Customers who buy our assay kits incubate and mix samples in microplates, and want one small instrument for both jobs.
We need a bench-top thermo shaker for two microplates, to sell beside the kits.

1. Volume is 1,500 a year. Works cost is at most EUR 350, without the power adapter.
2. It takes two standard 96-well SBS plates (127.76 x 85.48 mm, ±0.25), up to 20 mm high with seal or lid, with 200 µl a well. They are loaded by hand from above, gripped by the long sides, and must not shift in use.
3. Every well follows a circle of 2 mm diameter, ±0.2 mm, because existing protocols are written for it. Speed is adjustable from 200 to 1,000 rpm.
4. Samples are held at 30 to 60 °C. The surface under two full plates goes from 20 to 60 °C within 20 minutes. No condensation under the plate seals.
5. It runs from our stock desk adapter: 24 V DC, 5 A, plug 5.5 x 2.5 mm, centre positive.
6. Shut, and without the plug, it fits 310 mm wide, 300 mm deep and 160 mm high. Mass is at most 7.5 kg.
7. It stays where it is put and does not disturb instruments beside it.
8. Duty is 10,000 running hours over five years.
9. It is wiped with 70% ethanol. One spilled plate, about 20 ml, must not reach the electrics.
10. Temperature, speed and time are set and read from the front, with gloves on.
11. It opens with one hand, with at most 10 N at the front edge, and stays at any angle.
12. It meets IEC 61010-1 and 61010-2-010. A single fault must not overheat it.
13. We assemble and test in house. Our suppliers cover castings, printed parts, sheet metal, mouldings, machining, springs, rubber, labels, circuit boards and finishing.

**Design reasoning**

**What the adapter and the speed demand**

The adapter gives 120 W. I allot 60 W to the surface under the plates, 40 W to the lid and 10 W to the motor. With the controller the full draw is 4.7 A.

The surface that carries the plates, with two full plates, stores about 0.7 kJ/K. Going from 20 to 60 °C takes 28 kJ, or 8 minutes at 60 W before losses.

I size the drive for 1,200 rpm to have margin over 1,000. The moving mass comes to about 0.885 kg. On a 1 mm radius it pulls with 0.885 x 0.001 x 126² = 14 N, turning with the crank.

**Two plates side by side**

The plates stand with their long sides running front to back, 107.5 mm apart between centres. That leaves 22 mm between them for fingers, and the deck is 212 x 142 mm.

Turned the other way, two nests with their end stops need about 284 mm. In a 310 mm case that leaves 13 mm a side for orbit, lid wall and its slope, and one long side of each plate would face the hinge. The chosen layout leaves the front free for a panel, which leans back 21° from vertical.

**Making every well run the same circle**

A single central eccentric needs something else to stop the deck turning. Rubber posts could do that, but 10,000 hours at 1,000 rpm is 6 x 10⁸ bending cycles. Two cranks have a dead point where the second can turn either way. Three equal cranks in a triangle have none, and they also carry the weight.

Each crank is a steel shaft with a 1 mm throw, in a 608 and a 6900 ball bearing, 46 mm from the centre. A 10 mm aluminium carrier rides on the pins in 626 bearings. Three rigid bearings would fight over every error of centres, and a carrier 30 K warmer than the base grows 80 x 23e-6 x 30 = 0.055 mm between pins. So only the driven crank's 626 is bonded in. The other two float 0.1 mm a side in O-rings.

The motor is brushless, because brushes are doubtful over 10,000 hours. A toothed belt from 16 to 40 teeth turns its rated 3,000 rpm into 1,200.

**Cancelling the shake**

Left alone, the moving mass would swing the rest of the 6.5 kg instrument on soft feet by about 0.885 / 6.5 = 0.14 mm. Three steel counterweights of about 295 g mm each cancel it. They turn below the carrier, about 25 mm under the centre of the moving mass, so a couple of 14 N x 0.025 m = 0.35 N·m remains. A second set of weights in another plane would remove it, at the price of height and parts. I let the base and four rubber feet take it.

The base is 6 mm steel plate and weighs 3.0 kg. At 8 mm it would add 1 kg and use up the whole mass limit.

**Heat where the wells are, and not in the bearings**

The deck is 6 mm aluminium with a foil heater below. SBS plates stand on a skirt that leaves at least 1 mm of air under the wells. Each nest therefore has a groove 0.9 mm deep for the skirt round a raised pad, and the gap can fall to 0.1 mm. Over the pad that passes about 2 W/K, against 0.2 W/K across 1 mm.

Insulation alone would leave the lid colder than the samples, and water would collect under the seals. The lid therefore has its own heated aluminium plate, run slightly warmer than the deck.

Four hollow PPS posts hold the deck 12 mm above the carrier. The two long stainless screws through them carry about 0.5 W each at 50 K, more than the posts do. Each foil has a bimetal cut-out in series, opening at 80 °C on the deck and 90 °C in the lid, to limit the heat if a heater switch sticks.

**Gripping a plate that varies**

The nest is 128.4 x 86.2 mm, so the largest plate drops in. Two bowed strip springs in the rear rail push it against the front rail with 2 x 4.3 N. A full plate of 67 g pulls with 1.1 N at 1,200 rpm. The rails are glass-filled PBT, which expands about as the deck does.

**A lid that stays put**

A plain hinge would let the lid fall on a hand. Two bought friction pivots give 1.2 N·m together, against an estimated 0.6 N·m of lid weight. Opening takes (1.2 + 0.6) / 0.23 m = 7.8 N at the front edge. The pivots are hollow, so the lid's wires run along the axis and twist instead of bending.

**Keeping a spill out**

The four posts and the deck's lead pass through the case top. A 104 mm opening gives them room, and lies 18 mm inside the deck's edge even at the end of the orbit. It has a 2.5 mm rim, and the moat round it drains to the sides. The wire hole has a 5 mm rim.

**Processes at 1,500 a year**

- Case, hinge seat, lid and hinge cover are injection moulded in flame-retardant ABS and PC-ABS. Folded steel would need rims, recess and bosses added one by one. Walls are about 3 mm with draft. One slide forms the panel's openings.
- Rails and posts are moulded and cored for even walls.
- Flat steel parts are laser cut, then drilled or bored where fits matter. This saves a casting and its machining.
- Deck and carrier are milled from laser blanks, the bearing blocks turned, and the shafts turned and ground.
- Motor, pivots, heaters, display, switches, bearings, belt and pulleys are bought.

**Order of assembly**

1. Build the three spindles, and screw them to the base with feet and motor. Tension the belt.
2. Screw the carrier to the pins. Fit rear panel, main board and leads.
3. Fit key board and display into the case from inside, then window and overlay. Build the lid with its hinge and screw it on from inside.
4. Plug in with the top lying beside the base, lower it and screw it from below.
5. Build the deck with sensor, cut-out, heater, springs and rails. Plug it in and screw it down from above.

**Check against the brief**

1. Cost: not costed; quotes and labour have to be summed against EUR 350. Three identical spindles, the flat steel base and the bought hinges and motor serve it.
2. Plates: met for size. The largest has 0.4 mm of room, and there is 22.4 mm under the lid plate. Grip is to be tested. The springs reach an estimated 880 MPa if a plate is pushed right back, so the strip has to be ordered full hard, which yields at about 965 MPa.
3. Orbit: to be tested. If the O-rings gave way fully, the farthest wells could stray 0.1 x 140 / 80 = 0.18 mm to each side, which would be out of tolerance. Their stiffness has to be worked out, and the float cut if they give too much. The pulley ratio gives 1,200 rpm; whether the 10 W motor holds it under load, and steadiness at 200 rpm, are to be tested.
4. Heating and condensation: to be tested. The estimate is 8 minutes plus losses.
5. Supply: 4.7 A at the nominal ratings. That is only 6% under the adapter's 5 A, so heaters at the top of their tolerance are to be tested. Heaters 8% strong would pass it, so the controller must cap their joint power.
6. Size and mass: met, 281 x 268 x 140 mm and about 6.5 kg. The open lid leans about 32 mm behind the case.
7. Steadiness: to be tested. The rocking couple remains, and without plates the weights overbalance by about 134 g mm, or 2 N at 1,200 rpm. If neighbours feel the couple, the second set of weights must go in.
8. Life: to be tested, above all belt, O-rings and the deck's flexing lead. The lead's strain over 6 x 10⁸ bends is to be calculated first.
9. Wiping and spills: to be tested. The lid has no gasket, so the rims and drains do the work. The two deck screws' holes lead inside the rim and need a seal, which isn't in the model yet.
10. Controls: five embossed keys and a two-line display face the user. Use with gloves is to be tested.
11. Lid: 7.8 N by estimate, to be tested with the finished lid.
12. Safety: to be tested. Beyond the stuck heater switch, single faults and hot-surface marking still need working through against both standards.
13. Making: the suppliers cover all made parts but the foam pad, which needs a source. The in-house tests aren't laid out yet.

design.py (build123d, millimetres) builds the pieces and their assembly, and ends with product, the parts list, where each made piece names the folder of its shop programs. Its other words: bodies: what moves as one, the first standing still; joins: how the copies of a body hold; joints: a tree, each at 0 in the pose drawn; after: joints that move first; stops: copies that meet at the end of a range; loops: pins that close a linkage; couples: gears, screws, belts and cables; cables: drawn only; order: each copy with the way it comes from, and how far; show: about six seconds of the product at work; along: threaded on before the wire is fixed; bends: pressed aside as the other moves; in_place: wound, tied or threaded where it sits; yearly: how many are made in a year; spec: the ratings, loads, sizes and flows of such a product; harnesses: wires and cables with their ends, holds and runs, cut to length; tolerances: datums, sizes and fits that matter, by piece. Part 1 of 2:

FILE: design.py
"""Two-plate microplate thermo shaker: 24 V, 100 to 1200 rpm on a 2 mm orbit, heated from below and above."""
import math
from functools import cache

from build123d import *


# Housing. The shells share one origin, on the bench under the middle of the deck; the lid is drawn shut.
WALL, DRAFT = 3, 2.5
BOTTOM, TOP = 8, 92
FRONT, REAR, HALF, SIDE_ANGLE = -141, 120, 134, 2.5  # plan of the top face; its sides close in toward the rear
R_FRONT, R_REAR = 72, 56
COLLAR_D, COLLAR_H, COLLAR_WALL = 140, 2.5, 2.5
WELL_D, DRAIN_W = 104, 10  # the opening under the deck has a rim of its own, and the moat round it drains through the collar
PORT_X, PORT_W, PORT_TOP = 41, 60, 50  # rear opening for switch and socket
PILLARS = [(s * x, y) for x, y in ((116, -95), (110, 70)) for s in (-1, 1)]
PILLAR_H, STUD = 60, 6
WIRE_HOLE, WIRE_D, WIRE_RIM = (-90, 102), 9, 5  # its rim stands higher than the hinge seat's lip
GUTTER_X, GUTTER_DEEP = -45, 1  # drains the hinge's trough under the seat's seam, away from the socket

# Front panel: x across, y up the slope from the top edge, z out of the face
PANEL_Y, PANEL_TILT, PANEL_W, PANEL_H, PANEL_R = -116, 21, 189, 58, 6
PANEL = Plane((0, PANEL_Y, TOP), (1, 0, 0), (0, -math.cos(math.radians(PANEL_TILT)), math.sin(math.radians(PANEL_TILT))))
KEYS = {"start": (-80, -28), "set": (34.5, -28), "off": (55, -28), "up": (77.5, -20.5), "down": (77.5, -42)}
KEY_D, KEY_RISE, KEY_CLICK, KEY_H, FILM = 12, 0.4, 0.25, 8, 0.254  # 10 mil polyester; each button reaches up to its pillow
LCD_AT, VIEW, PANE = (-23, -28), (84, 18.5), (92, 25, 1)
LCD_OPENING, PANE_SEAT, PANE_R, KEY_HOLE, PANEL_BOSS, PANEL_PILOT = (86, 20), (92.6, 26), 2, 11, 6, 2.3
LCD_BOARD, LCD_BEZEL, LCD_PITCH = (116, 37), (94, 26, 9), (108, 29)  # 2002 module
LCD_HOLES = [(LCD_AT[0] + i * LCD_PITCH[0] / 2, LCD_AT[1] + j * LCD_PITCH[1] / 2) for i in (-1, 1) for j in (-1, 1)]
LCD_PINS = [(LCD_AT[0] - 45 + 2.54 * k, LCD_AT[1] + 16) for k in range(16)]
KEY_BOARD, KEY_BOARD_AT, KEY_BOARD_HOLES, LCD_CUT = (178, 50), (-1, -28), [(66, -10), (66, -48)], (95.4, 27.4)
PCB, PANEL_GAP, LCD_GAP, PANEL_SCREWS = 1.6, KEY_H - WALL - KEY_RISE, 4, LCD_HOLES + KEY_BOARD_HOLES

# Hinge and lid
HINGE_Y, HINGE_Z, LID_OPEN = 103, 104, 95
BARREL_R, ARM_HALF, ARM_WALL, ARM_DRAFT = 10.5, 62.5, 2.5, 0.7
SEAT_FRONT, CHEEK_R, LID_GAP, LIP_TOP = 87, 14.5, 0.8, 95.5
SEAT_SCREWS = [(-102, 97.5), (102, 97.5)]
LID_TOP, LID_FRONT, LID_BACK, LID_INSET, LID_SLOPE, LID_ROUND = 140, -136, 106, 1, 20, 40
GRIP_HALF, GRIP_TOP = 94, 112
LID_PANEL, LID_PANEL_Y, LID_SINK = (165, 147), -1.5, 0.6
LID_PLATE, LID_PLATE_Z, LID_PLATE_Y, FRAME_RIM, FRAME_NOTCH = (210, 136, 2), 124, -6, 1.5, 10
LID_SCREWS = [(x, LID_PLATE_Y + y) for x in (-98, 98) for y in (-59, 59)]
PAD_FOAM, PAD_NOTCH = (186, 110, 8), (38, 61)
LID_CUT_OUT, LID_PATCH, LUG_T, LUG_D, LUG_L = (-11, 7), (12, 12), 0.8, 3.4, 14  # on the back of the lid plate, about the sensor's screw
BUMPERS, BUMPER_D, BUMPER_H, STEM_D = [(-118, -84), (118, -84)], 14, 4, 5
COVER_LINE = [(LID_PLATE_Y + LID_PLATE[1] / 2 + FRAME_RIM + 0.7, LID_PLATE_Z + 0.3), (87, 98.5), (96.3, 95.9)]  # y, z of the cover's face, from the heater frame to the barrel
COVER_SCREWS, COVER_SEAT = [(-54.5, 90), (54.5, 90)], 120
ARM_TIE = (0, 74.5, 135.7)  # flat pad for a tie mount in the hinge arm
PIVOT_D, PIVOT_FLAT, PIVOT_BORE, PIVOT_X = 9, 4, 5.5, 37.5
SLEEVE_R, SLEEVE_L, LEAF_Y, LEAF_PITCH = 6.5, 24, 91, 16
LEAF_SCREWS = [(s * PIVOT_X + d * LEAF_PITCH / 2, LEAF_Y) for s in (-1, 1) for d in (-1, 1)]
BRACKET_X, BRACKET_T, BRACKET_Z, BRACKET_PITCH, BRACKET_TAP, EAR_R = 67.5, 8, TOP + 2, 11, 5, 6.5
GUSSET_H, GUSSET_PITCH = 30, 13
BRACKET_MID, PIVOT_END, EAR_HOLE = BRACKET_X + BRACKET_T / 2, BRACKET_X + BRACKET_T, PIVOT_D + 0.03
BRACKET_SCREWS = [(s * BRACKET_MID, HINGE_Y + d * BRACKET_PITCH / 2) for s in (-1, 1) for d in (-1, 1)]

# Deck, with two SBS nests
DECK, DECK_R, DECK_Z = (212, 142, 6), 4, 96.5
DECK_TOP = DECK_Z + DECK[2]
PLATE, FLANGE_H, WELL_PITCH, SKIRT = (85.48, 127.76, 14.35), 6.1, 9, (75, 111, 1)  # SBS plate, 96 wells, with the least room under it that the standard allows
NEST_X, NEST, GROOVE, GROOVE_R = 53.75, (86.2, 128.4), (86.4, 129, SKIRT[2] - 0.1), 1.6
PAD, PAD_R = (SKIRT[0] - 1, SKIRT[1] - 1), 3
DECK_SCREWS, DECK_RESTS, HEAD_SINK = [(0, -40), (0, 40)], [(-27, 0), (27, 0)], (7.6, 3)
RAIL_L, RAIL_H, POST_Y, RAIL_HOLE = 106, 8, 59.5, (48, 65.3)
RAIL_SCREWS = [(n * NEST_X + i * RAIL_HOLE[0], j * RAIL_HOLE[1]) for j in (-1, 1) for n in (-1, 1) for i in (-1, 1)]
SPRING_X, SPRING_W, SPRING_T, SPRING_Y, WING = 24.5, 7, 0.2, 66.3, (12, 1.8)
SPRING_RUNS, SPRING_BENDS = [2.2, 2.8, 3.9, 0.4], [(90, 0.8), (157, 2.2), (70, 0.8)]  # flats; angle and inner radius between them
SPRING_FREE = [0, -7, 0]  # it is formed with its bow this much wider open than it sits
SPRINGS, SPRING_BACK, TOE_ROOM, TOE_DEEP = [n * NEST_X + s * SPRING_X for n in (-1, 1) for s in (-1, 1)], 69.6, 3, 1.5
FOIL, PATCH, CUT_OUT, PROBE = 0.5, (10, 10, 3), (7.5, 20, 3.5), (3.9, 16)  # heater with its solder patch, bimetal cut-out, sensor
DECK_PATCH, CUT_OUT_X, PROBE_X = (2, -25), 15.5, 26
BED_Y, BED_L, CUT_OUT_BED, CUT_OUT_R, PROBE_BED = -27, 32, 8.5, 3.1, 4  # pockets under the deck for cut-out and sensor, with room for their leads

# Base and drive
BASE_Z, BASE_T, BASE_INSET = 10, 6, 1
FLOOR = BASE_Z + BASE_T
FEET = [(s * x, y) for x, y in ((100, -100), (88, 104)) for s in (-1, 1)]
THROW, CRANK_R = 1, 46
CRANKS = [(CRANK_R * math.cos(math.radians(a)), CRANK_R * math.sin(math.radians(a))) for a in (180, -60, 60)]  # the first is driven
BOND_GAP, SHAFT_GRIP = 0.03, 0.005  # outer rings are set in retaining compound, inner rings pressed on ground k5 seats
BLOCK_D, BLOCK_H, BLOCK_BORE, BLOCK_LAND, BLOCK_PCD, BLOCK_TAP = 42, 32, 22 + BOND_GAP, 20, 34, 8
REGISTER_D, SPIGOT_D, SPIGOT_H, LOWER_SEAT, UPPER_SEAT = 25, 24.98, 2.5, 7.2, 6  # each block's spigot sits in a bored hole of the base
SPINDLE_Z = FLOOR - SPIGOT_H
BLOCK_HOLES = [(BLOCK_PCD / 2 * math.cos(math.radians(a)), BLOCK_PCD / 2 * math.sin(math.radians(a))) for a in (0, 120, 240)]
SHAFT_D, SHAFT_SLIP, SEAT_D, JOURNAL_D, JOURNAL_L, TAIL = 10, 0.03, 10 + SHAFT_GRIP, 8 + SHAFT_GRIP, 7, 3  # heights on the shaft count from the spigot's end
CLIP_D, CLIP_W, FLAT_FROM, FLAT_X, SHOULDER, PIN_D, PIN_L = 6, 0.75, 34.5, 4.5, 63.5, 5.98, 5.8
SEAT_FROM, SHAFT_COLLAR = BLOCK_H - UPPER_SEAT - 1, (12.5, 1.5)
RELIEF_W, RELIEF_DEEP, STEP_D, STEP_H = 0.7, 0.2, 9, 3
WEIGHT_R, WEIGHT_HUB, WEIGHT_T, WEIGHT_Z = 20, 10, 8, 65.5  # three of 300 g mm balance the 900 g of deck, carrier and two plates
CARRIER_T, CARRIER_EDGE, CARRIER_LIP, PIN_SINK, PIN_BEARING = 10, 18, 16, 2.5, (19, 6)  # 626
PIN_SEATS = [PIN_BEARING[0] + play for play in (BOND_GAP, 0.2, 0.2)]  # the two idlers float in O-rings, which take up errors of centres and throws
CIRCLIP_GROOVE, O_RING_GROOVE, O_RING_CORD = (20, 1.1), (21.4, 2), 1.5  # DIN 472 19 x 1 and O-ring 19 x 1.5
PIN_Z = SPINDLE_Z + SHOULDER
CARRIER_TOP = PIN_Z - PIN_SINK + CARRIER_T
SPACER_D, SPACER_FLOOR, SPACER_SOCKET, SPACER_RECESS = 12, 3, (8, 3), (13.5, 1)  # a socket in the carrier and a recess in the deck locate each spacer
SPACER_H, SPACER_FOOT = DECK_Z + SPACER_RECESS[1] - CARRIER_TOP, SPACER_SOCKET[1] - 0.3
TEETH, BELT_SPAN, BELT_Z = (16, 40), 50.42, 59.5  # GT2 belt, 158 long
MOTOR_AT = (CRANKS[0][0] - BELT_SPAN, 0)
MOTOR_PLATE, MOTOR_PLATE_T, MOTOR_POST, MOTOR_POST_H, MOTOR_PCD, MOTOR_SLOT = 52, 2, 19, 30, 25, 4
MOTOR_HOLES = [(i * MOTOR_PCD / math.sqrt(8), j * MOTOR_PCD / math.sqrt(8)) for i in (-1, 1) for j in (-1, 1)]
MOTOR_POSTS = [(MOTOR_AT[0] + i * MOTOR_POST, j * MOTOR_POST) for i in (-1, 1) for j in (-1, 1)]
MOTOR_Z = FLOOR + MOTOR_POST_H

# Rear panel and main board
REAR_Y, REAR_T, REAR_W, REAR_H, REAR_FOOT, REAR_R = 117.5, 1.5, 72, 38, 20, 2
REAR_SCREWS = [(36, 104), (70, 104)]
SWITCH_AT, SWITCH_CUT, SOCKET_X, SOCKET_HOLE, SOCKET_AXIS = (57, 35), (13, 19.2), 20, 11, 6.5
BOARD, BOARD_AT, BOARD_GAP = (112, 54), (-26, 88.5), 6
BOARD_HOLES = [(-51, -22), (51, -22), (-51, 22), (24, 22)]
BOARD_SCREWS = [(BOARD_AT[0] + x, BOARD_AT[1] + y) for x, y in BOARD_HOLES]
BOARD_TOP = FLOOR + BOARD_GAP + PCB
SOCKET_FACE, SOCKET_L = 115.7, 13.7
JACK = (SOCKET_X - BOARD_AT[0], SOCKET_FACE - SOCKET_L - BOARD_AT[1])  # its centre pin on the board
TIE_MOUNTS = {"deck": (-14, 36, 0), "motor": (-96, 50, 0), "front": (65, -85, 90), "rear": (90, 30, 0), "left": (-70, -85, 90)}  # x, y and turn on the base
LID_TIE = (-90, 76)  # under the housing's top
LOOP_AT, P_CLIP_D, P_CLIP_T, P_CLIP_W, P_CLIP_ARM = (32, -12), 4, 1.2, 10, 10  # the deck lead's flexing loop is clamped on carrier and base
CARRIER_CLIP, BASE_CLIP = [(LOOP_AT[0], LOOP_AT[1] + s * P_CLIP_ARM) for s in (-1, 1)]

UP, DOWN = (Align.CENTER, Align.CENTER, Align.MIN), (Align.CENTER, Align.CENTER, Align.MAX)


def tan(angle):
    return math.tan(math.radians(angle))


def plan(inset, front=FRONT):
    """The outline that housing, lid, hinge seat and base share, drawn in by inset."""
    side = [(HALF - y * tan(SIDE_ANGLE) - inset / math.cos(math.radians(SIDE_ANGLE)), y) for y in (front + inset, REAR - inset)]
    with BuildSketch() as outline:
        Polygon(*side, *[(-x, y) for x, y in side[::-1]], align=None)
        fillet(outline.vertices().group_by(Axis.Y)[0], R_FRONT - inset)
        fillet(outline.vertices().group_by(Axis.Y)[-1], R_REAR - inset)
    return outline.sketch


def pin(at, d, z0, z1, draft=0.0):
    """An upright round of diameter d at z0 that widens toward z1 by draft."""
    radii = (d / 2, d / 2 + abs(z1 - z0) * tan(draft))[::1 if z1 > z0 else -1]
    foot = Plane((*at, min(z0, z1)))
    return Solid.make_cone(*radii, abs(z1 - z0), foot) if draft else Solid.make_cylinder(d / 2, abs(z1 - z0), foot)


def boss_hole(at, d, z0, seat, z1):
    """A straight seat for an insert or stem, and behind it a drafted core that keeps the boss thin."""
    return pin(at, d, z0, z0 + seat) + pin(at, d - 0.4, z0 + seat, z1, -0.6)


def below(z):
    return Solid.make_box(400, 400, z, Plane((-200, -200, 0)))


def wedge(half, z, draft, x=0):
    """The slab x +- half at height z, which widens upward by draft."""
    with BuildPart() as slab:
        with BuildSketch(Plane.XZ):
            side = [(half + (h - z) * tan(draft), h) for h in (z - 50, 160)]
            Polygon(*[(x + u, h) for u, h in side], *[(x - u, h) for u, h in side[::-1]], align=None)
        extrude(amount=200, both=True)
    return slab.part


@cache
def tub(inset):
    """The housing's outer body, or with inset the room in it."""
    with BuildPart() as body:
        with BuildSketch(Plane.XY.offset(BOTTOM)):
            add(plan(inset - (TOP - BOTTOM) * tan(DRAFT)))
        extrude(amount=TOP - BOTTOM - inset, taper=DRAFT)
        fillet(body.edges().group_by(Axis.Z)[-1], 1.2 if inset else 1.5)
    return body.part


@cache
def panel_recess(inset, reach=36, flare=12):
    """The sloping recess for the keypad, which opens toward the front and the top."""
    grow = 0.5 + inset + reach * tan(flare)
    with BuildPart() as recess:
        with BuildSketch(-PANEL.offset(reach - inset)):
            with Locations((0, PANEL_H / 2 - 6)):
                RectangleRounded(PANEL_W + 2 * grow, PANEL_H + 12 + 2 * grow, PANEL_R + grow)
        extrude(amount=reach, taper=flare)
    return recess.part


def panel_boss(x, y):
    """A pad behind the panel for a board's screw. It runs up into the wall, so that the core draws straight down."""
    with BuildPart() as boss:
        with BuildSketch(Plane(PANEL.origin, PANEL.y_dir, PANEL.x_dir)):
            Polygon((y - PANEL_BOSS / 2, -WALL / 2), (y - PANEL_BOSS / 2, -WALL - PANEL_GAP), (y + PANEL_BOSS / 2, -WALL - PANEL_GAP),
                    (y + PANEL_BOSS / 2 + (PANEL_GAP + WALL / 2) / tan(PANEL_TILT - 1), -WALL / 2), align=None)
        extrude(amount=HALF, both=True)
        add(wedge(PANEL_BOSS / 2, TOP + y, 0.6, x) & below(TOP - WALL / 2), mode=Mode.INTERSECT)
    return boss.part


def panel_openings():
    """Window with its rebate, and key holes. They run level through the sloping wall, as the mould's slide draws."""
    with BuildPart() as openings:  # all under the overlay
        with BuildSketch(PANEL.offset(-WALL / 2)):
            with Locations(LCD_AT):
                RectangleRounded(*LCD_OPENING, PANE_R)
            with Locations(*KEYS.values()):
                Circle(KEY_HOLE / 2)
        extrude(amount=WALL / 2 + PANEL_GAP, dir=(0, 1, 0), both=True)
        with BuildSketch(PANEL.offset(-PANE[2] / 2)), Locations(LCD_AT):
            RectangleRounded(*PANE_SEAT, PANE_R)
        extrude(amount=PANE[2] / 2 / PANEL.y_dir.Z, dir=(0, 1, 0), both=True)
    return openings.part


def gutter():
    return Solid.make_box(DRAIN_W, REAR - HINGE_Y, GUTTER_DEEP, Plane((GUTTER_X - DRAIN_W / 2, HINGE_Y, TOP - GUTTER_DEEP)))


def housing_shell():
    """The housing as it is moulded."""
    with BuildPart() as housing:
        add(tub(0) - panel_recess(0) - gutter())
        add(tub(WALL) - panel_recess(WALL), mode=Mode.SUBTRACT)
        add(pin((0, 0), COLLAR_D, TOP, TOP + COLLAR_H, -3))
        fillet(housing.edges().group_by(Axis.Z)[-1], 1)
        add([pin((0, 0), COLLAR_D - 2 * COLLAR_WALL, TOP, TOP + COLLAR_H, 3), Rot(0, 0, 90) * wedge(DRAIN_W / 2, TOP, 3) - below(TOP)], mode=Mode.SUBTRACT)
        for p, d, wall, high in (((0, 0), WELL_D, COLLAR_WALL, COLLAR_H), (WIRE_HOLE, WIRE_D, 1.5, WIRE_RIM)):
            add(pin(p, d + 2 * wall, TOP + high, TOP, 3))
            add(pin(p, d, TOP + high, TOP - WALL, 3), mode=Mode.SUBTRACT)
        add([pin(p, 9.5, FLOOR + PILLAR_H, TOP - WALL, 1) for p in PILLARS])
        add([boss_hole(p, 5, FLOOR + PILLAR_H, 8.5, TOP - WALL) for p in PILLARS], mode=Mode.SUBTRACT)
        with BuildPart():  # gussets carry the hinge brackets into the rear wall
            with BuildSketch(Plane.YZ):
                Polygon((SEAT_FRONT, TOP - WALL), (REAR, TOP - WALL), (REAR, TOP - WALL - GUSSET_H), align=None)
            extrude(amount=HALF, both=True)
            add(Compound([wedge(1, TOP, 0.6, s * BRACKET_MID + d * GUSSET_PITCH / 2) for s in (-1, 1) for d in (-1, 1)]), mode=Mode.INTERSECT)
            add(tub(WALL / 2), mode=Mode.INTERSECT)
        add([pin(p, 8.5, BRACKET_Z, TOP, 3) for p in BRACKET_SCREWS])
        add([pin(p, 3.8, BRACKET_Z, TOP - WALL, 1) for p in BRACKET_SCREWS] + [pin(p, 3.4, TOP - WALL, TOP) for p in SEAT_SCREWS], mode=Mode.SUBTRACT)
        with BuildSketch(Plane.XZ.offset(-REAR + WALL + 1)):
            with Locations((PORT_X, BOTTOM)):
                Trapezoid(PORT_W + 1, PORT_TOP - BOTTOM, 89, align=(Align.CENTER, Align.MIN))
        extrude(amount=-10, mode=Mode.SUBTRACT)
        add([panel_boss(*p) for p in PANEL_SCREWS])
        add(panel_openings(), mode=Mode.SUBTRACT)
    return housing.part


def make_housing():
    with BuildPart() as housing:
        add(housing_shell())
        add([PANEL * pin(p, PANEL_PILOT, -WALL - PANEL_GAP, 0) for p in PANEL_SCREWS], mode=Mode.SUBTRACT)
    return housing.part


@cache
def dome(inset):
    """The body that lid and hinge seat are cut from, or with inset the room in it."""
    with BuildPart() as body:
        with BuildSketch(Plane.XY.offset(TOP)):
            add(plan(LID_INSET + inset / math.cos(math.radians(LID_SLOPE)), LID_FRONT))
        extrude(amount=LID_TOP - TOP - inset, taper=LID_SLOPE)
        fillet(body.edges().group_by(Axis.Z)[-1], LID_ROUND - inset)
    return body.part


@cache
def hump(grow):
    """The hinge seat's side view, right across: a slope from the housing that rounds over the hinge axis."""
    axis, foot = Vector(HINGE_Y, HINGE_Z), Vector(SEAT_FRONT, TOP)
    lean = math.degrees(math.atan2(axis.Y - foot.Y, axis.X - foot.X) + math.asin(CHEEK_R / (axis - foot).length))
    front, crown, back = [axis + Vector(CHEEK_R + grow, 0).rotate(Axis.Z, a) for a in (90 + lean, 90, 25)]
    with BuildPart() as body:
        with BuildSketch(Plane.YZ):
            with BuildLine():
                ThreePointArc(front, crown, back)
                Polyline(back, (back.X + (back.Y - TOP) * tan(25), TOP), (front.X - (front.Y - TOP) / tan(lean), TOP), front)
            make_face()
        extrude(amount=HALF + 20, both=True)
    return body.part


def lid_at(angle):
    return Pos(0, HINGE_Y, HINGE_Z) * Rot(-angle, 0, 0) * Pos(0, -HINGE_Y, -HINGE_Z)


@cache
def behind_lid(inset=0):
    """All that lies behind the lid's flat back, which is also its stop face."""
    return Pos(0, LID_BACK - inset, HINGE_Z + CHEEK_R) * Rot(1, 0, 0) * Solid.make_box(400, 60, 120, Plane((-200, 0, -60)))


@cache
def seat_body():
    """The hinge seat's outside: two cheeks, a low lip in front of the barrel, and behind it the ledge that stops the lid."""
    with BuildPart() as body:
        add(dome(0) & hump(0))
        notch = wedge(ARM_HALF + 0.3, TOP, DRAFT)
        with BuildPart(mode=Mode.PRIVATE) as ledges:
            with BuildSketch(Plane.YZ):
                Polygon((HINGE_Y + BARREL_R + LID_GAP - 0.1, TOP), (REAR, TOP), (REAR, HINGE_Z), (HINGE_Y + BARREL_R + LID_GAP + 0.1, HINGE_Z), align=None)
            extrude(amount=HALF, both=True)
            add(lid_at(LID_OPEN) * behind_lid(), mode=Mode.INTERSECT)
            with BuildSketch(Plane.YZ):
                Polygon((SEAT_FRONT - 1, TOP), (SEAT_FRONT + 4.5, TOP), (SEAT_FRONT + 4.2, LIP_TOP), (SEAT_FRONT - 1, LIP_TOP), align=None)
            extrude(amount=HALF, both=True)
        add(notch - ledges.part, mode=Mode.SUBTRACT)
    return body.part


def make_hinge_seat():
    with BuildPart() as seat:
        add(seat_body())
        add((dome(WALL) & hump(-WALL)) - wedge(ARM_HALF + 2.8, TOP, DRAFT), mode=Mode.SUBTRACT)
        add([pin(p, 6.5, TOP, HINGE_Z + CHEEK_R, 0.7) & dome(WALL / 2) & hump(-WALL / 2) for p in SEAT_SCREWS])
        add([pin(p, 2.5, TOP, HINGE_Z + CHEEK_R, -0.6) & dome(WALL) & hump(-WALL) for p in SEAT_SCREWS], mode=Mode.SUBTRACT)
        with BuildSketch(Plane.YZ):  # the pivots pass through slots behind the barrel's ends
            with Locations((HINGE_Y, TOP)):
                Trapezoid(PIVOT_D + 1.6, HINGE_Z - TOP + PIVOT_D / 2 + 0.6, 89, align=(Align.CENTER, Align.MIN))
        extrude(amount=BRACKET_X, both=True, mode=Mode.SUBTRACT)
    return seat.part


def cover_line(inset):
    """COVER_LINE moved into the arm by inset; it ends on the barrel, drawn in as far."""
    a, b, c = (Vector(*p) for p in COVER_LINE)
    u, v = (b - a).normalized(), (c - b).normalized()
    m, n = u.rotate(Axis.Z, 90), v.rotate(Axis.Z, 90)
    knee = b + (m + n) * (inset / (1 + m.dot(n)))
    along = (Vector(HINGE_Y, HINGE_Z) - knee).dot(v)
    reach = along - math.sqrt((BARREL_R - inset) ** 2 - (Vector(HINGE_Y, HINGE_Z) - knee).length ** 2 + along ** 2)
    return a + m * inset, knee, knee + v * reach


def arm_split():
    """Where cover and lid meet: the inside of the cover's slope, down to the height of the hinge axis."""
    tip, knee, _ = cover_line(ARM_WALL)
    return tip, tip + (knee - tip) * ((tip.Y - HINGE_Z) / (tip.Y - knee.Y))


@cache
def arm(inset):
    """The lid's half of the hinge arm, or with inset the room in it."""
    tip, foot = arm_split()
    r, back = BARREL_R - inset, LID_BACK - inset * 1.2
    with BuildPart() as body:
        with BuildSketch(Plane.YZ):
            Polygon(tip, foot, (back + 2, HINGE_Z), (back + 2, LID_TOP), (tip.X - 4, LID_TOP), (tip.X - 4, tip.Y + 0.5), align=None)
        extrude(amount=HALF, both=True)
        add(behind_lid(inset * 1.2), mode=Mode.SUBTRACT)
        with BuildSketch(Plane.YZ):
            with Locations((HINGE_Y, HINGE_Z)):
                Circle(r)
                Rectangle(2 * r, r, align=(Align.CENTER, Align.MIN), mode=Mode.INTERSECT)
        extrude(amount=HALF, both=True)
        add(wedge(ARM_HALF - inset * 0.7, HINGE_Z, -ARM_DRAFT if inset else ARM_DRAFT), mode=Mode.INTERSECT)
    return body.part


def grip_pocket(grow):
    """The finger recess in the lid's front, in line with the keypad's recess."""
    with BuildPart() as pocket:
        with BuildSketch(Plane.XY.offset(TOP) if not grow else -Plane.XY.offset(LID_TOP)):
            side = [(GRIP_HALF + grow + 8, PANEL_Y - 32), (GRIP_HALF + grow * 0.8, PANEL_Y + grow)]
            Polygon(*side, *[(-x, y) for x, y in side[::-1]], align=None)
            if grow:
                mirror(about=Plane.XZ, mode=Mode.REPLACE)
        extrude(amount=LID_TOP - TOP, taper=0.7)
    return pocket.part


def heater_frame(inset):
    """The wall round the lid plate, or with inset the room in it."""
    high = LID_TOP - LID_PLATE_Z
    grow = FRAME_RIM + (-inset if inset else high * tan(1))
    with BuildPart() as body:
        with BuildSketch(Plane((0, LID_PLATE_Y, LID_PLATE_Z)) if inset else -Plane((0, LID_PLATE_Y, LID_TOP))):
            RectangleRounded(LID_PLATE[0] + 2 * grow, LID_PLATE[1] + 2 * grow, 1.2)
        extrude(amount=high, taper=1)
    return body.part


def lid_panel(inset):
    """The shallow panel in the lid's top, or with inset the step that follows it inside."""
    with BuildPart() as panel:
        with BuildSketch(-Plane((0, LID_PANEL_Y, LID_TOP - inset))):
            RectangleRounded(*(v + 2 * inset for v in LID_PANEL), 8 + inset)
        extrude(amount=LID_SINK, taper=30)
    return panel.part


@cache
def lid_body():
    return dome(0) - behind_lid() - lid_panel(0)


def make_lid():
    rim, roof = LID_PLATE_Z + LID_PLATE[2], dome(WALL / 2)
    with BuildPart() as lid:
        add(lid_body())
        add(dome(WALL) - behind_lid(WALL) - grip_pocket(3.2) - lid_panel(WALL), mode=Mode.SUBTRACT)
        add(grip_pocket(0) & dome(WALL), mode=Mode.SUBTRACT)
        add(grip_pocket(0) & below(GRIP_TOP), mode=Mode.SUBTRACT)
        add(below(TOP + 1), mode=Mode.SUBTRACT)
        add(hump(LID_GAP), mode=Mode.SUBTRACT)
        add((arm(0) - arm(ARM_WALL) - heater_frame(1)) & (roof + pin((0, HINGE_Y), 200, HINGE_Z, HINGE_Z + CHEEK_R + 2)))
        add((heater_frame(0) - heater_frame(FRAME_RIM + 0.6) - (heater_frame(FRAME_RIM - 0.3) & below(rim))) & roof)
        ribs = Rot(0, 0, 90) * wedge(0.7, TOP, 0.6, BUMPERS[1][1]) - wedge(BUMPERS[1][0], TOP, 0) - below(TOP + BUMPER_H + 1)
        add(ribs & roof)  # tie the bumpers' posts to the sides
        struts = Solid.make_box(2 * ARM_HALF, LID_BACK - WALL / 2 - LEAF_Y, 30, Plane((-ARM_HALF, LEAF_Y, HINGE_Z + SLEEVE_R))) & roof
        add([struts & wedge(0.9, HINGE_Z + SLEEVE_R, 0.6, x) for x, _ in LEAF_SCREWS])  # prop the pivots' bosses on the stop face
        for places, d, hole, seat, z in [(LID_SCREWS, 7.5, 4, 7, rim), (BUMPERS, 8.5, STEM_D - 0.4, 8.5, TOP + BUMPER_H), (LEAF_SCREWS, 7.5, 4, 7, HINGE_Z + SLEEVE_R)]:
            add([pin(p, d, z, LID_TOP, 0.6) & roof for p in places])
            add([boss_hole(p, hole, z, seat, LID_TOP) & dome(WALL) for p in places], mode=Mode.SUBTRACT)
        add(Solid.make_box(14, 14, 3, Plane(Vector(ARM_TIE) - (7, 7))) & roof)
        add([pin(p, 5, COVER_SEAT, LID_TOP, 0.6) & roof for p in COVER_SCREWS])
        add([pin(p, 1.9, COVER_SEAT, LID_TOP, -0.6) & dome(WALL) for p in COVER_SCREWS], mode=Mode.SUBTRACT)
        with BuildSketch(Plane.XZ.offset(-LID_PLATE_Y - LID_PLATE[1] / 2 + 3)):  # the heater's wires leave the frame here
            with Locations((0, LID_PLATE_Z)):
                Trapezoid(FRAME_NOTCH, 9, 85, align=(Align.CENTER, Align.MIN))
        extrude(amount=-5, mode=Mode.SUBTRACT)
        with Locations((0, HINGE_Y, HINGE_Z)):
            Cylinder(PIVOT_D / 2 + 0.3, 2 * ARM_HALF + 1, rotation=(0, 90, 0), mode=Mode.SUBTRACT)
    return lid.part


def cover_body(inset):
    """The hinge cover's outside, or with inset the trough in it."""
    _, knee, end = cover_line(inset)
    tip, foot = arm_split()
    r = BARREL_R - inset
    with BuildPart() as body:
        with BuildSketch(Plane.YZ):
            with BuildLine():
                Polyline((HINGE_Y + r, HINGE_Z), foot, *([] if inset else [tip, COVER_LINE[0]]), knee, end)
                ThreePointArc(end, (HINGE_Y, HINGE_Z - r), (HINGE_Y + r, HINGE_Z))
            make_face()
        extrude(amount=HALF, both=True)
        add(wedge(ARM_HALF - inset, HINGE_Z, ARM_DRAFT), mode=Mode.INTERSECT)
    return body.part


def make_hinge_cover():
    with BuildPart() as cover:
        add(cover_body(0))
        add(cover_body(ARM_WALL), mode=Mode.SUBTRACT)
        with Locations((0, *COVER_LINE[0])):  # a tongue shuts the notch in the heater frame
            Box(FRAME_NOTCH - 1.6, 3.6, 1.2, align=UP)
        add([pin(p, 7.6, COVER_SEAT, 99, 0.6) - (below(HINGE_Z) - cover_body(0)) for p in COVER_SCREWS])
        add([pin(p, 4.6, COVER_SEAT - 2, TOP, 0.6) for p in COVER_SCREWS], mode=Mode.SUBTRACT)
        add([pin(p, 2.5, COVER_SEAT - 2, COVER_SEAT) for p in COVER_SCREWS], mode=Mode.SUBTRACT)
        with Locations((0, HINGE_Y, HINGE_Z)):
            Cylinder(PIVOT_D / 2 + 0.3, 2 * ARM_HALF + 1, rotation=(0, 90, 0), mode=Mode.SUBTRACT)
    return cover.part


def make_bumper():
    with BuildPart() as bumper:
        Cylinder(BUMPER_D / 2, BUMPER_H, align=UP)
        fillet(bumper.edges().group_by(Axis.Z)[0], 1.2)
        add(pin((0, 0), BUMPER_D - 5, 0, 0.6, -30), mode=Mode.SUBTRACT)
        add(pin((0, 0), STEM_D, BUMPER_H, BUMPER_H + 8))
        chamfer(bumper.edges().group_by(Axis.Z)[-1], 0.8)
        add(pin((0, 0), STEM_D + 0.4, BUMPER_H + 4, BUMPER_H + 6, -8))  # barb
    return bumper.part


def make_lid_plate():
    with BuildPart() as plate:
        with BuildSketch():
            RectangleRounded(*LID_PLATE[:2], 1)
        extrude(amount=LID_PLATE[2])
        Hole(1)  # M2, for the sensor's screw
        with Locations(*[Location((x, y - LID_PLATE_Y, 0), (180, 0, 0)) for x, y in LID_SCREWS]):
            CounterSinkHole(1.7, 3, counter_sink_angle=90)
    return plate.part


def make_insulation():
    with BuildPart() as pad:
        with BuildSketch():
            RectangleRounded(*PAD_FOAM[:2], 10)
            with Locations((0, PAD_FOAM[1] / 2)):
                RectangleRounded(PAD_NOTCH[0], 2 * PAD_NOTCH[1], 4, mode=Mode.SUBTRACT)
        extrude(amount=PAD_FOAM[2])
    return pad.part


def angle_section(t, foot, high):
    """Sheet of thickness t, bent square at a radius of t; the outer faces lie on the axes."""
    with BuildSketch() as section:
        for corner, r, mode in ((0, 2 * t, Mode.ADD), (t, t, Mode.SUBTRACT)):
            with Locations((corner, corner)):
                RectangleRounded(100, 100, r, align=Align.MIN, mode=mode)
        Rectangle(foot, high, align=Align.MIN, mode=Mode.INTERSECT)
    return section.sketch


def bracket_outline():
    """A round top about the hinge axis, on flanks that slope as the hinge seat's back does."""
    axis = Vector(0, HINGE_Z - BRACKET_Z)
    shoulder = axis + Vector(EAR_R, 0).rotate(Axis.Z, LID_SLOPE)
    foot = shoulder.X + shoulder.Y * tan(LID_SLOPE)
    with BuildSketch() as outline:
        with BuildLine():
            Polyline(shoulder, (foot, 0), (-foot, 0), (-shoulder.X, shoulder.Y))
            ThreePointArc((-shoulder.X, shoulder.Y), (0, axis.Y + EAR_R), shoulder)
        make_face()
        fillet(outline.vertices().group_by(Axis.Y)[0], 0.5)
    return outline.sketch


def make_hinge_bracket():
    """Drawn lying flat. A set screw from the foot clamps the pivot's flat."""
    with BuildPart() as bracket:
        extrude(bracket_outline(), BRACKET_T, dir=(0, 0, 1))
        with Locations((0, HINGE_Z - BRACKET_Z)):
            Hole(EAR_HOLE / 2)
        with Locations(Plane.XZ.shift_origin((0, 0, BRACKET_T / 2))):
            Hole(2, HINGE_Z - BRACKET_Z)
            with GridLocations(BRACKET_PITCH, 0, 2, 1):
                Hole(1.5, BRACKET_TAP)
                Hole(1.25, BRACKET_TAP + 1.2)
    return bracket.part


def make_deck():
    with BuildPart() as deck:
        with BuildSketch():
            RectangleRounded(*DECK[:2], DECK_R)
        extrude(amount=DECK[2])
        with BuildSketch(Plane.XY.offset(DECK[2])):  # SBS nest: the plate's skirt stands in a groove round the warm pad
            with Locations((-NEST_X, 0), (NEST_X, 0)):
                RectangleRounded(*GROOVE[:2], GROOVE_R)
                RectangleRounded(*PAD, PAD_R, mode=Mode.SUBTRACT)
        extrude(amount=-GROOVE[2], mode=Mode.SUBTRACT)
        with BuildSketch(Plane.XY.offset(DECK[2])), Locations(*[(x, NEST[1] / 2) for x in SPRINGS]):  # room for the springs' toes
            SlotOverall(SPRING_W + TOE_ROOM, TOE_ROOM)
        extrude(amount=-TOE_DEEP, mode=Mode.SUBTRACT)
        with BuildSketch(), Locations((CUT_OUT_X, BED_Y)):
            RectangleRounded(CUT_OUT_BED, BED_L, CUT_OUT_R)
        extrude(amount=CUT_OUT[2], mode=Mode.SUBTRACT)
        with BuildPart(mode=Mode.SUBTRACT) as bed:  # the sensor lies in the metal under the right pad
            with BuildSketch(), Locations((PROBE_X, BED_Y)):
                SlotOverall(BED_L, PROBE_BED, rotation=90)
            extrude(amount=PROBE_BED)
            fillet(bed.edges().group_by(Axis.Z)[-1], PROBE_BED / 2 - 0.01)
        with Locations(*DECK_SCREWS, *DECK_RESTS):
            Hole(SPACER_RECESS[0] / 2, SPACER_RECESS[1])
        with Locations((-NEST_X, 0, DECK[2]), (NEST_X, 0, DECK[2])):
            Hole(1, 3)
        with Locations(*[(x, y, DECK[2]) for x, y in DECK_SCREWS]):
            CounterBoreHole(2.25, HEAD_SINK[0] / 2, HEAD_SINK[1])
        with Locations(*[Location((x, y, 0), (180, 0, 0)) for x, y in RAIL_SCREWS]):
            CounterSinkHole(1.7, 3, counter_sink_angle=90)
    return deck.part


@cache
def rail_body():
    """One end of an SBS nest, drawn about the nest's middle: a bar with two corner posts."""
    back = DECK[1] / 2
    with BuildPart() as part:
        with BuildSketch() as outline:
            with Locations((0, (POST_Y + back) / 2)):
                Rectangle(RAIL_L, back - POST_Y)
            fillet(outline.vertices().group_by(Axis.Y)[-1], DECK_R)
            Rectangle(*NEST, mode=Mode.SUBTRACT)
        extrude(amount=RAIL_H, taper=2)
        chamfer(part.edges().group_by(Axis.Z)[-1], 0.8)
    return part.part


def rail(channels):
    """The rail cored from below between each pair of x, with its two screw holes."""
    with BuildPart() as part:
        add(rail_body())
        with BuildSketch():
            for a, b in channels:
                with Locations(((a + b) / 2, (NEST[1] + DECK[1]) / 4)):
                    RectangleRounded(b - a, 3, 0.8)
            with Locations(*[(s * RAIL_HOLE[0], POST_Y + 2.1) for s in (-1, 1)]):
                RectangleRounded(6.4, 1.4, 0.6)
        extrude(amount=RAIL_H - 1.8, taper=1, mode=Mode.SUBTRACT)
        add([pin((s * RAIL_HOLE[0], RAIL_HOLE[1]), 2.6, 0, RAIL_H - 1.4) for s in (-1, 1)], mode=Mode.SUBTRACT)
    return part.part


def make_front_rail():
    return rail([(-44, -1), (1, 44)])


def make_rear_rail():
    near, far = SPRING_X - WING[0] / 2 - 0.8, SPRING_X + WING[0] / 2 + 0.8
    with BuildPart() as part:
        add(rail([(-44, -far), (-near, near), (far, 44)]))
        with BuildSketch():
            with Locations((-SPRING_X, SPRING_BACK), (SPRING_X, SPRING_BACK)):  # the spring's heel bears on the window's back
                Rectangle(SPRING_W + 1, 8, align=(Align.CENTER, Align.MAX))
        extrude(amount=RAIL_H - 1.3, taper=1, mode=Mode.SUBTRACT)
        with Locations(*[(s * SPRING_X, SPRING_Y + WING[1] / 2) for s in (-1, 1)]):  # traps the spring's foot on the deck
            Box(WING[0] + 0.4, WING[1] + 0.2, SPRING_T, align=UP, mode=Mode.SUBTRACT)
    return part.part


def make_plate_spring():
    """The seated plate pushes its nose back by 0.8, and it presses the flange with 4.3 N."""
    with BuildPart() as spring:
        with BuildSketch(Plane.YZ):
            with BuildLine() as middle:
                flat = Line((0, SPRING_T / 2), (SPRING_RUNS[0], SPRING_T / 2))
                for (angle, r), run in zip(SPRING_BENDS, SPRING_RUNS[1:]):
                    bend = JernArc(flat @ 1, flat % 1, r + SPRING_T / 2, angle)
                    flat = Line(bend @ 1, bend @ 1 + (bend % 1) * run)
            trace(middle.line, SPRING_T)
        extrude(amount=SPRING_W / 2, both=True)
        Box(*WING, SPRING_T, align=(Align.CENTER, Align.MIN, Align.MIN))
    return spring.part


def make_deck_spacer():
    with BuildPart() as spacer:  # a hollow post that keeps the deck's heat from the bearings
        add([pin((0, 0), SPACER_D, 0, SPACER_H, 1), pin((0, 0), SPACER_SOCKET[0] - 0.15, 0, -SPACER_FOOT, -0.6)])
        add([pin((0, 0), 7.8, SPACER_FLOOR, SPACER_H, 1), pin((0, 0), 4.4, -SPACER_FOOT, SPACER_FLOOR, 0.6)], mode=Mode.SUBTRACT)
    return spacer.part


def make_carrier():
    with BuildPart() as carrier:
        with BuildSketch():
            Polygon(*CRANKS, align=None)
            offset(amount=CARRIER_EDGE)
        extrude(amount=CARRIER_T)
        for (x, y), seat in zip(CRANKS, PIN_SEATS):
            with Locations(Location((x, y, 0), (180, 0, 0))):
                CounterBoreHole(CARRIER_LIP / 2, seat / 2, PIN_SINK + PIN_BEARING[1])
        with Locations(*[(x, y, PIN_SINK) for x, y in CRANKS]):
            Cylinder(CIRCLIP_GROOVE[0] / 2, CIRCLIP_GROOVE[1], align=DOWN, mode=Mode.SUBTRACT)
        with Locations(*[(x, y, PIN_SINK + PIN_BEARING[1] / 2) for x, y in CRANKS[1:]]):
            Cylinder(O_RING_GROOVE[0] / 2, O_RING_GROOVE[1], mode=Mode.SUBTRACT)
        with Locations(*[(x, y, CARRIER_T) for x, y in DECK_SCREWS + DECK_RESTS]):
            CounterBoreHole(2, SPACER_SOCKET[0] / 2, SPACER_SOCKET[1])
        with Locations(CARRIER_CLIP):
            Hole(2)
    return carrier.part


def make_eccentric_shaft():
    r, j, slip = SEAT_D / 2, JOURNAL_D / 2, (SHAFT_D - SHAFT_SLIP) / 2
    with BuildPart() as shaft:
        with BuildSketch(Plane.XZ):  # clip groove, 608 and 6900 seats with reliefs at their shoulders, sliding length for pulley and counterweight
            Polygon((0, -TAIL), (j - 0.5, -TAIL), (j, 0.5 - TAIL), (j, -CLIP_W), (CLIP_D / 2, -CLIP_W), (CLIP_D / 2, 0), (j, 0), (j, JOURNAL_L - RELIEF_W),
                    (j - RELIEF_DEEP, JOURNAL_L - RELIEF_W), (j - RELIEF_DEEP, JOURNAL_L), (slip - 0.2, JOURNAL_L), (slip, JOURNAL_L + 0.2), (slip, SEAT_FROM), (r, SEAT_FROM),
                    (r, BLOCK_H - RELIEF_W), (r - RELIEF_DEEP, BLOCK_H - RELIEF_W), (r - RELIEF_DEEP, BLOCK_H), (slip, BLOCK_H), (slip, SHOULDER - STEP_H), (0, SHOULDER - STEP_H), align=None)
        revolve(axis=Axis.Z)
        add(pin((0, 0), SHAFT_COLLAR[0], BLOCK_H, BLOCK_H + SHAFT_COLLAR[1]))
        add(pin((THROW, 0), STEP_D, SHOULDER - STEP_H, SHOULDER) & pin((0, 0), 2 * slip, 0, SHOULDER))  # bears on the 626's inner ring alone
        with Locations((FLAT_X, 0, FLAT_FROM)):  # the flat sets the counterweight opposite the pin
            Box(2, SHAFT_D, SHOULDER, align=(Align.MIN, Align.CENTER, Align.MIN), mode=Mode.SUBTRACT)
        with Locations((THROW, 0, SHOULDER)):
            Cylinder(PIN_D / 2, PIN_L, align=UP)
        chamfer(shaft.edges().group_by(Axis.Z)[-1], 0.3)
        add([pin((THROW, 0), 3, SHOULDER + PIN_L, SHOULDER + PIN_L - 8), pin((THROW, 0), 2.5, SHOULDER, SHOULDER + PIN_L - 11)], mode=Mode.SUBTRACT)
    return shaft.part


def make_counterweight():
    with BuildPart() as weight:
        with BuildSketch() as outline:
            Circle(WEIGHT_R)
            Rectangle(WEIGHT_R, 2 * WEIGHT_R, align=(Align.MAX, Align.CENTER), mode=Mode.INTERSECT)
            Circle(WEIGHT_HUB)
            fillet(outline.vertices().filter_by(lambda v: abs(v.X) < 0.1 and abs(v.Y) > 1), 2)
        extrude(amount=WEIGHT_T)
        Hole(SHAFT_D / 2)
        with Locations(Location((0, 0, WEIGHT_T / 2), (0, 90, 0))):
            Cylinder(2, WEIGHT_HUB + 1, align=UP, mode=Mode.SUBTRACT)
    return weight.part


def make_bearing_block():
    bore, land, spigot, r, seat = BLOCK_BORE / 2, BLOCK_LAND / 2, SPIGOT_D / 2, BLOCK_D / 2, BLOCK_H - UPPER_SEAT
    with BuildPart() as block:  # a 608 below and a 6900 above, whose shoulder sets the crank's height
        with BuildSketch(Plane.XZ):
            Polygon((bore + 0.4, 0), (spigot - 0.4, 0), (spigot, 0.4), (spigot, SPIGOT_H), (r - 0.4, SPIGOT_H), (r, SPIGOT_H + 0.4), (r, BLOCK_H - 0.5), (r - 0.5, BLOCK_H),
                    (bore + 0.4, BLOCK_H), (bore, BLOCK_H - 0.4), (bore, seat), (land, seat), (land, LOWER_SEAT), (bore, LOWER_SEAT), (bore, 0.4), align=None)
        revolve(axis=Axis.Z)
        add([pin(p, d, SPIGOT_H, SPIGOT_H + deep) for d, deep in ((4, BLOCK_TAP), (3.3, BLOCK_TAP + 3)) for p in BLOCK_HOLES], mode=Mode.SUBTRACT)
    return block.part


def make_motor_plate():
    with BuildPart() as plate:  # the slots set the belt's tension
        with BuildSketch():
            RectangleRounded(MOTOR_PLATE + MOTOR_SLOT, MOTOR_PLATE, 4)
            Circle(8.15, mode=Mode.SUBTRACT)
            with Locations(*MOTOR_HOLES):
                Circle(1.7, mode=Mode.SUBTRACT)
            with GridLocations(2 * MOTOR_POST, 2 * MOTOR_POST, 2, 2):
                SlotCenterToCenter(MOTOR_SLOT, 4.5, mode=Mode.SUBTRACT)
        extrude(amount=MOTOR_PLATE_T)
    return plate.part


BLOCK_SCREWS = [(x + u, y + v) for x, y in CRANKS for u, v in BLOCK_HOLES]
BASE_HOLES = {REGISTER_D: CRANKS, 4.8: PILLARS, 4.5: BLOCK_SCREWS, 4: FEET + MOTOR_POSTS + [BASE_CLIP], 3: BOARD_SCREWS + REAR_SCREWS}  # 4 and 3 are tapped


def make_base_plate():
    with BuildPart() as base:  # its mass keeps the shaker still
        with BuildSketch():
            add(plan(BASE_INSET))
            for d, places in BASE_HOLES.items():
                with Locations(*places):
                    Circle(d / 2, mode=Mode.SUBTRACT)
        extrude(amount=BASE_T)
    return base.part


def make_rear_panel():
    with BuildPart() as panel:
        with BuildSketch(Plane(x_dir=(0, -1, 0), origin=(0, 0, 0), z_dir=(-1, 0, 0))):
            add(angle_section(REAR_T, REAR_FOOT, REAR_H))
        extrude(amount=REAR_W / 2, both=True)
        fillet(panel.edges().filter_by(Axis.Y).group_by(Axis.Z)[-1] + panel.edges().filter_by(Axis.Z).group_by(Axis.Y)[0], REAR_R)
        with BuildSketch(Plane.XZ):
            with Locations((SWITCH_AT[0] - PORT_X, SWITCH_AT[1] - FLOOR)):
                Rectangle(*SWITCH_CUT)
            with Locations((SOCKET_X - PORT_X, BOARD_TOP + SOCKET_AXIS - FLOOR)):
                Circle(SOCKET_HOLE / 2)
        extrude(amount=REAR_T, mode=Mode.SUBTRACT)
        with Locations(*[(x - PORT_X, y - REAR_Y) for x, y in REAR_SCREWS]):
            Hole(1.7)
    return panel.part


def key_pillows(z):
    return [pin(p, KEY_D, z + KEY_RISE, z, 45) for p in KEYS.values()]


def make_overlay():
    with BuildPart() as overlay:
        with BuildSketch():
            with Locations((0, -PANEL_H / 2)):
                RectangleRounded(PANEL_W, PANEL_H - 0.6, PANEL_R - 1)
            with Locations(LCD_AT):
                RectangleRounded(*VIEW, 1, mode=Mode.SUBTRACT)
        extrude(amount=FILM)
        add(key_pillows(FILM))
        add(key_pillows(0), mode=Mode.SUBTRACT)
    return overlay.part


def make_window():
    with BuildPart() as window:
        with BuildSketch():
            RectangleRounded(*PANE[:2], PANE_R)
        extrude(amount=PANE[2])
    return window.part


def make_key_board():
    with BuildPart() as board:
        with BuildSketch():
            with Locations(KEY_BOARD_AT):
                RectangleRounded(*KEY_BOARD, 2)
            with Locations(LCD_AT):
                RectangleRounded(*LCD_CUT, 1, mode=Mode.SUBTRACT)
            with Locations(*LCD_HOLES, *KEY_BOARD_HOLES):
                Circle(1.6, mode=Mode.SUBTRACT)
            with Locations(*LCD_PINS):
                Circle(0.5, mode=Mode.SUBTRACT)
        extrude(amount=PCB)
    return board.part


def make_main_board():
    with BuildPart() as board:
        with BuildSketch():
            RectangleRounded(*BOARD, 2)
            with Locations(*BOARD_HOLES):
                Circle(1.6, mode=Mode.SUBTRACT)
            for x, y, turn in ((0, 0, 0), (0, 6, 0), (-4.7, 3, 90)):  # the socket's three tabs
                with Locations((JACK[0] + x, JACK[1] + y)):
                    SlotOverall(3, 1, rotation=turn, mode=Mode.SUBTRACT)
        extrude(amount=PCB)
    return board.part


def make_microplate():
    with BuildPart() as plate:
        with BuildSketch():
            RectangleRounded(*PLATE[:2], 3.2)
        extrude(amount=FLANGE_H)
        with BuildSketch():
            RectangleRounded(82, 124, 2)
        extrude(amount=PLATE[2])
        Box(*SKIRT, align=UP, mode=Mode.SUBTRACT)
        with Locations((0, 0, PLATE[2])), GridLocations(WELL_PITCH, WELL_PITCH, 8, 12):
            Cylinder(3.45, 11, align=DOWN, mode=Mode.SUBTRACT)
    return plate.part

# Bought parts
HEADS = {"ISO4762": {3: (5.5, 3), 4: (7, 4)}, "ISO7045": {2: (4, 1.6), 3: (5.6, 2.4), 4: (8, 3.1)}, "TAPPING": {2.2: (4.2, 1.8), 2.9: (5.5, 2.4)}}


def cross_recess(d, z):
    return [Solid.make_box(a * d, b * d, 0.45 * d, Plane((-a * d / 2, -b * d / 2, z - 0.45 * d))) for a, b in ((1, 0.22), (0.22, 1))]


@cache
def make_screw(kind, d, length):
    head, high = HEADS[kind][d]
    with BuildPart() as screw:
        Cylinder(head / 2, high, align=UP)
        fillet(screw.edges().group_by(Axis.Z)[-1], high * (0.1 if kind == "ISO4762" else 0.5))
        Cylinder(d / 2, length, align=DOWN)
        if kind == "ISO4762":
            with BuildSketch(Plane.XY.offset(high)):
                RegularPolygon((d + 2) / 4, 6, major_radius=False)
            extrude(amount=-0.55 * high, mode=Mode.SUBTRACT)
        else:
            add(cross_recess(d, high), mode=Mode.SUBTRACT)
    return screw.part


@cache
def make_sunk_screw(length):
    with BuildPart() as screw:
        Cone(1.5, 3, 1.5, align=DOWN)
        Cylinder(1.5, length, align=DOWN)
        add(cross_recess(3, 0), mode=Mode.SUBTRACT)
    return screw.part


@cache
def make_ring(bore, outside, high, align=UP):
    """Washers, sleeves, inserts, set screws and bearing rings."""
    with BuildPart() as ring:
        Cylinder(outside / 2, high, align=align)
        if bore:
            Cylinder(bore / 2, high, align=align, mode=Mode.SUBTRACT)
    return ring.part


@cache
def make_standoff(high):
    with BuildPart() as part:
        with BuildSketch():
            RegularPolygon(3.5, 6, major_radius=False)
        extrude(amount=high)
        add(pin((0, 0), 4, high, high - 10), mode=Mode.SUBTRACT)
        Cylinder(2, STUD, align=DOWN)
    return part.part


def make_circlip():
    with BuildPart() as clip:
        with BuildSketch():
            Circle(CIRCLIP_GROOVE[0] / 2)
            with Locations((0, -0.4)):
                Circle(8.2, mode=Mode.SUBTRACT)
            Rectangle(5, 11, align=(Align.CENTER, Align.MAX), mode=Mode.SUBTRACT)
            with Locations((-4.5, -6.5), (4.5, -6.5)):
                Circle(1.9)
                Circle(1, mode=Mode.SUBTRACT)
        extrude(amount=1)
    return clip.part


def make_p_clip():
    """About its screw; the lead runs along x."""
    with BuildPart() as clip:
        with BuildSketch(Plane.YZ):
            with Locations((P_CLIP_ARM, 0)):
                Rectangle(P_CLIP_ARM + P_CLIP_W / 2, 2 * P_CLIP_T, align=(Align.MAX, Align.MIN))
            with Locations((P_CLIP_ARM, P_CLIP_D / 2 + P_CLIP_T)):
                Circle(P_CLIP_D / 2 + P_CLIP_T)
                Circle(P_CLIP_D / 2, mode=Mode.SUBTRACT)
        extrude(amount=P_CLIP_W / 2, both=True)
        Hole(2.2)
    return clip.part


def make_e_clip():
    with BuildPart() as clip:
        with BuildSketch():
            Circle(6)
            Circle(CLIP_D / 2, mode=Mode.SUBTRACT)
            Polygon((0, -2.6), (1.5, -2.6), (7, -3.3), (7, 3.3), (1.5, 2.6), (0, 2.6), align=None, mode=Mode.SUBTRACT)
        extrude(amount=0.7)
    return clip.part


def make_foot():
    with BuildPart() as foot:
        Cone(8.5, 10, BASE_Z, align=UP)
        fillet(foot.edges().group_by(Axis.Z)[0], 1.1)
        add([pin((0, 0), 9, 0, BASE_Z - 2.8), pin((0, 0), 4.3, 0, BASE_Z)], mode=Mode.SUBTRACT)
    return foot.part


def make_motor():
    with BuildPart() as motor:
        Cylinder(21, 28, align=DOWN)
        Cylinder(8, MOTOR_PLATE_T, align=UP)
        with Locations((0, 20, -18)):  # socket
            Box(15, 8, 7)
        add([pin((0, 0), 5.04, -20, MOTOR_PLATE_T)] + [pin(p, 3, 0, -6) for p in MOTOR_HOLES], mode=Mode.SUBTRACT)
    return motor.part


def make_motor_shaft():
    with BuildPart() as shaft:
        add(pin((0, 0), 5, -20, 20))
        with Locations((2, 0, 3)):
            Box(1, 5, 17, align=(Align.MIN, Align.CENTER, Align.MIN), mode=Mode.SUBTRACT)
    return shaft.part


def pulley_r(teeth):
    return teeth / math.pi - 0.25


def make_pulley(teeth, bore, hub, flange, screw):
    """About the middle of the belt."""
    with BuildPart() as pulley:  # teeth left plain
        add([pin((0, 0), hub, -10.5, -4.5), pin((0, 0), flange, -4.5, -3.5), pin((0, 0), 2 * pulley_r(teeth), -3.5, 3.5), pin((0, 0), flange, 3.5, 4.5)])
        Hole(bore / 2)
        with Locations(Location((0, 0, -7.5), (0, 90, 0)), Location((0, 0, -7.5), (-90, 0, 0))):
            Cylinder(screw / 2, hub, align=UP, mode=Mode.SUBTRACT)
    return pulley.part


def make_belt():
    with BuildPart() as belt:
        with BuildSketch():
            for grow, mode in ((0.65, Mode.ADD), (0, Mode.SUBTRACT)):
                r, big = (pulley_r(n) + grow for n in TEETH)
                turn = 90 + math.degrees(math.asin((big - r) / BELT_SPAN))
                with BuildLine():
                    a = CenterArc((0, 0), r, turn, 360 - 2 * turn)
                    b = CenterArc((BELT_SPAN, 0), big, -turn, 2 * turn)
                    Line(a @ 1, b @ 0)
                    Line(b @ 1, a @ 0)
                make_face(mode=mode)
        extrude(amount=3, both=True)
    return belt.part


def make_pivot_shaft():
    """Along x from the lid's middle; its flat lies in the bracket."""
    start = PIVOT_X - SLEEVE_L / 2
    with BuildPart() as shaft:
        with BuildSketch(Plane.YZ.offset(start)):
            Circle(PIVOT_D / 2)
            Circle(PIVOT_BORE / 2, mode=Mode.SUBTRACT)
        extrude(amount=PIVOT_END - start)
        fillet(shaft.edges().filter_by(GeomType.CIRCLE).group_by(SortBy.RADIUS)[0], 0.6)
        with Locations((BRACKET_X, 0, -PIVOT_FLAT)):
            Box(BRACKET_T, PIVOT_D, 2, align=(Align.MIN, Align.CENTER, Align.MAX), mode=Mode.SUBTRACT)
    return shaft.part


def make_pivot_leaf():
    with BuildPart() as leaf:
        with BuildSketch(Plane.YZ):
            Circle(SLEEVE_R)
            with Locations((0, SLEEVE_R)):
                Rectangle(HINGE_Y - LEAF_Y + 4.5, 2, align=(Align.MAX, Align.MAX))
            Circle(PIVOT_D / 2, mode=Mode.SUBTRACT)
        extrude(amount=SLEEVE_L / 2, both=True)
        with Locations(*[(s * LEAF_PITCH / 2, LEAF_Y - HINGE_Y) for s in (-1, 1)]):
            Hole(1.7)
    return leaf.part


def make_deck_heater():
    with BuildPart() as heater:  # a window leaves sensor and cut-out free
        with BuildSketch():
            RectangleRounded(196, 116, 6)
            with Locations(*DECK_SCREWS, *DECK_RESTS):
                Circle(SPACER_D / 2 + 1.5, mode=Mode.SUBTRACT)
            with Locations(((CUT_OUT_X + PROBE_X) / 2, BED_Y)):
                RectangleRounded(21, BED_L + 2, 2, mode=Mode.SUBTRACT)
        extrude(amount=-FOIL)
        with Locations(DECK_PATCH):
            Box(*PATCH, align=DOWN)
    return heater.part


def make_lid_heater():
    with BuildPart() as heater:  # a window leaves sensor and cut-out free
        with BuildSketch():
            RectangleRounded(186, 112, 6)
            with Locations((LID_CUT_OUT[0] / 2, LID_CUT_OUT[1])):
                RectangleRounded(21, CUT_OUT[1] + 3, 2, mode=Mode.SUBTRACT)
        extrude(amount=FOIL)
        with Locations(LID_PATCH):
            Box(*PATCH, align=UP)
    return heater.part
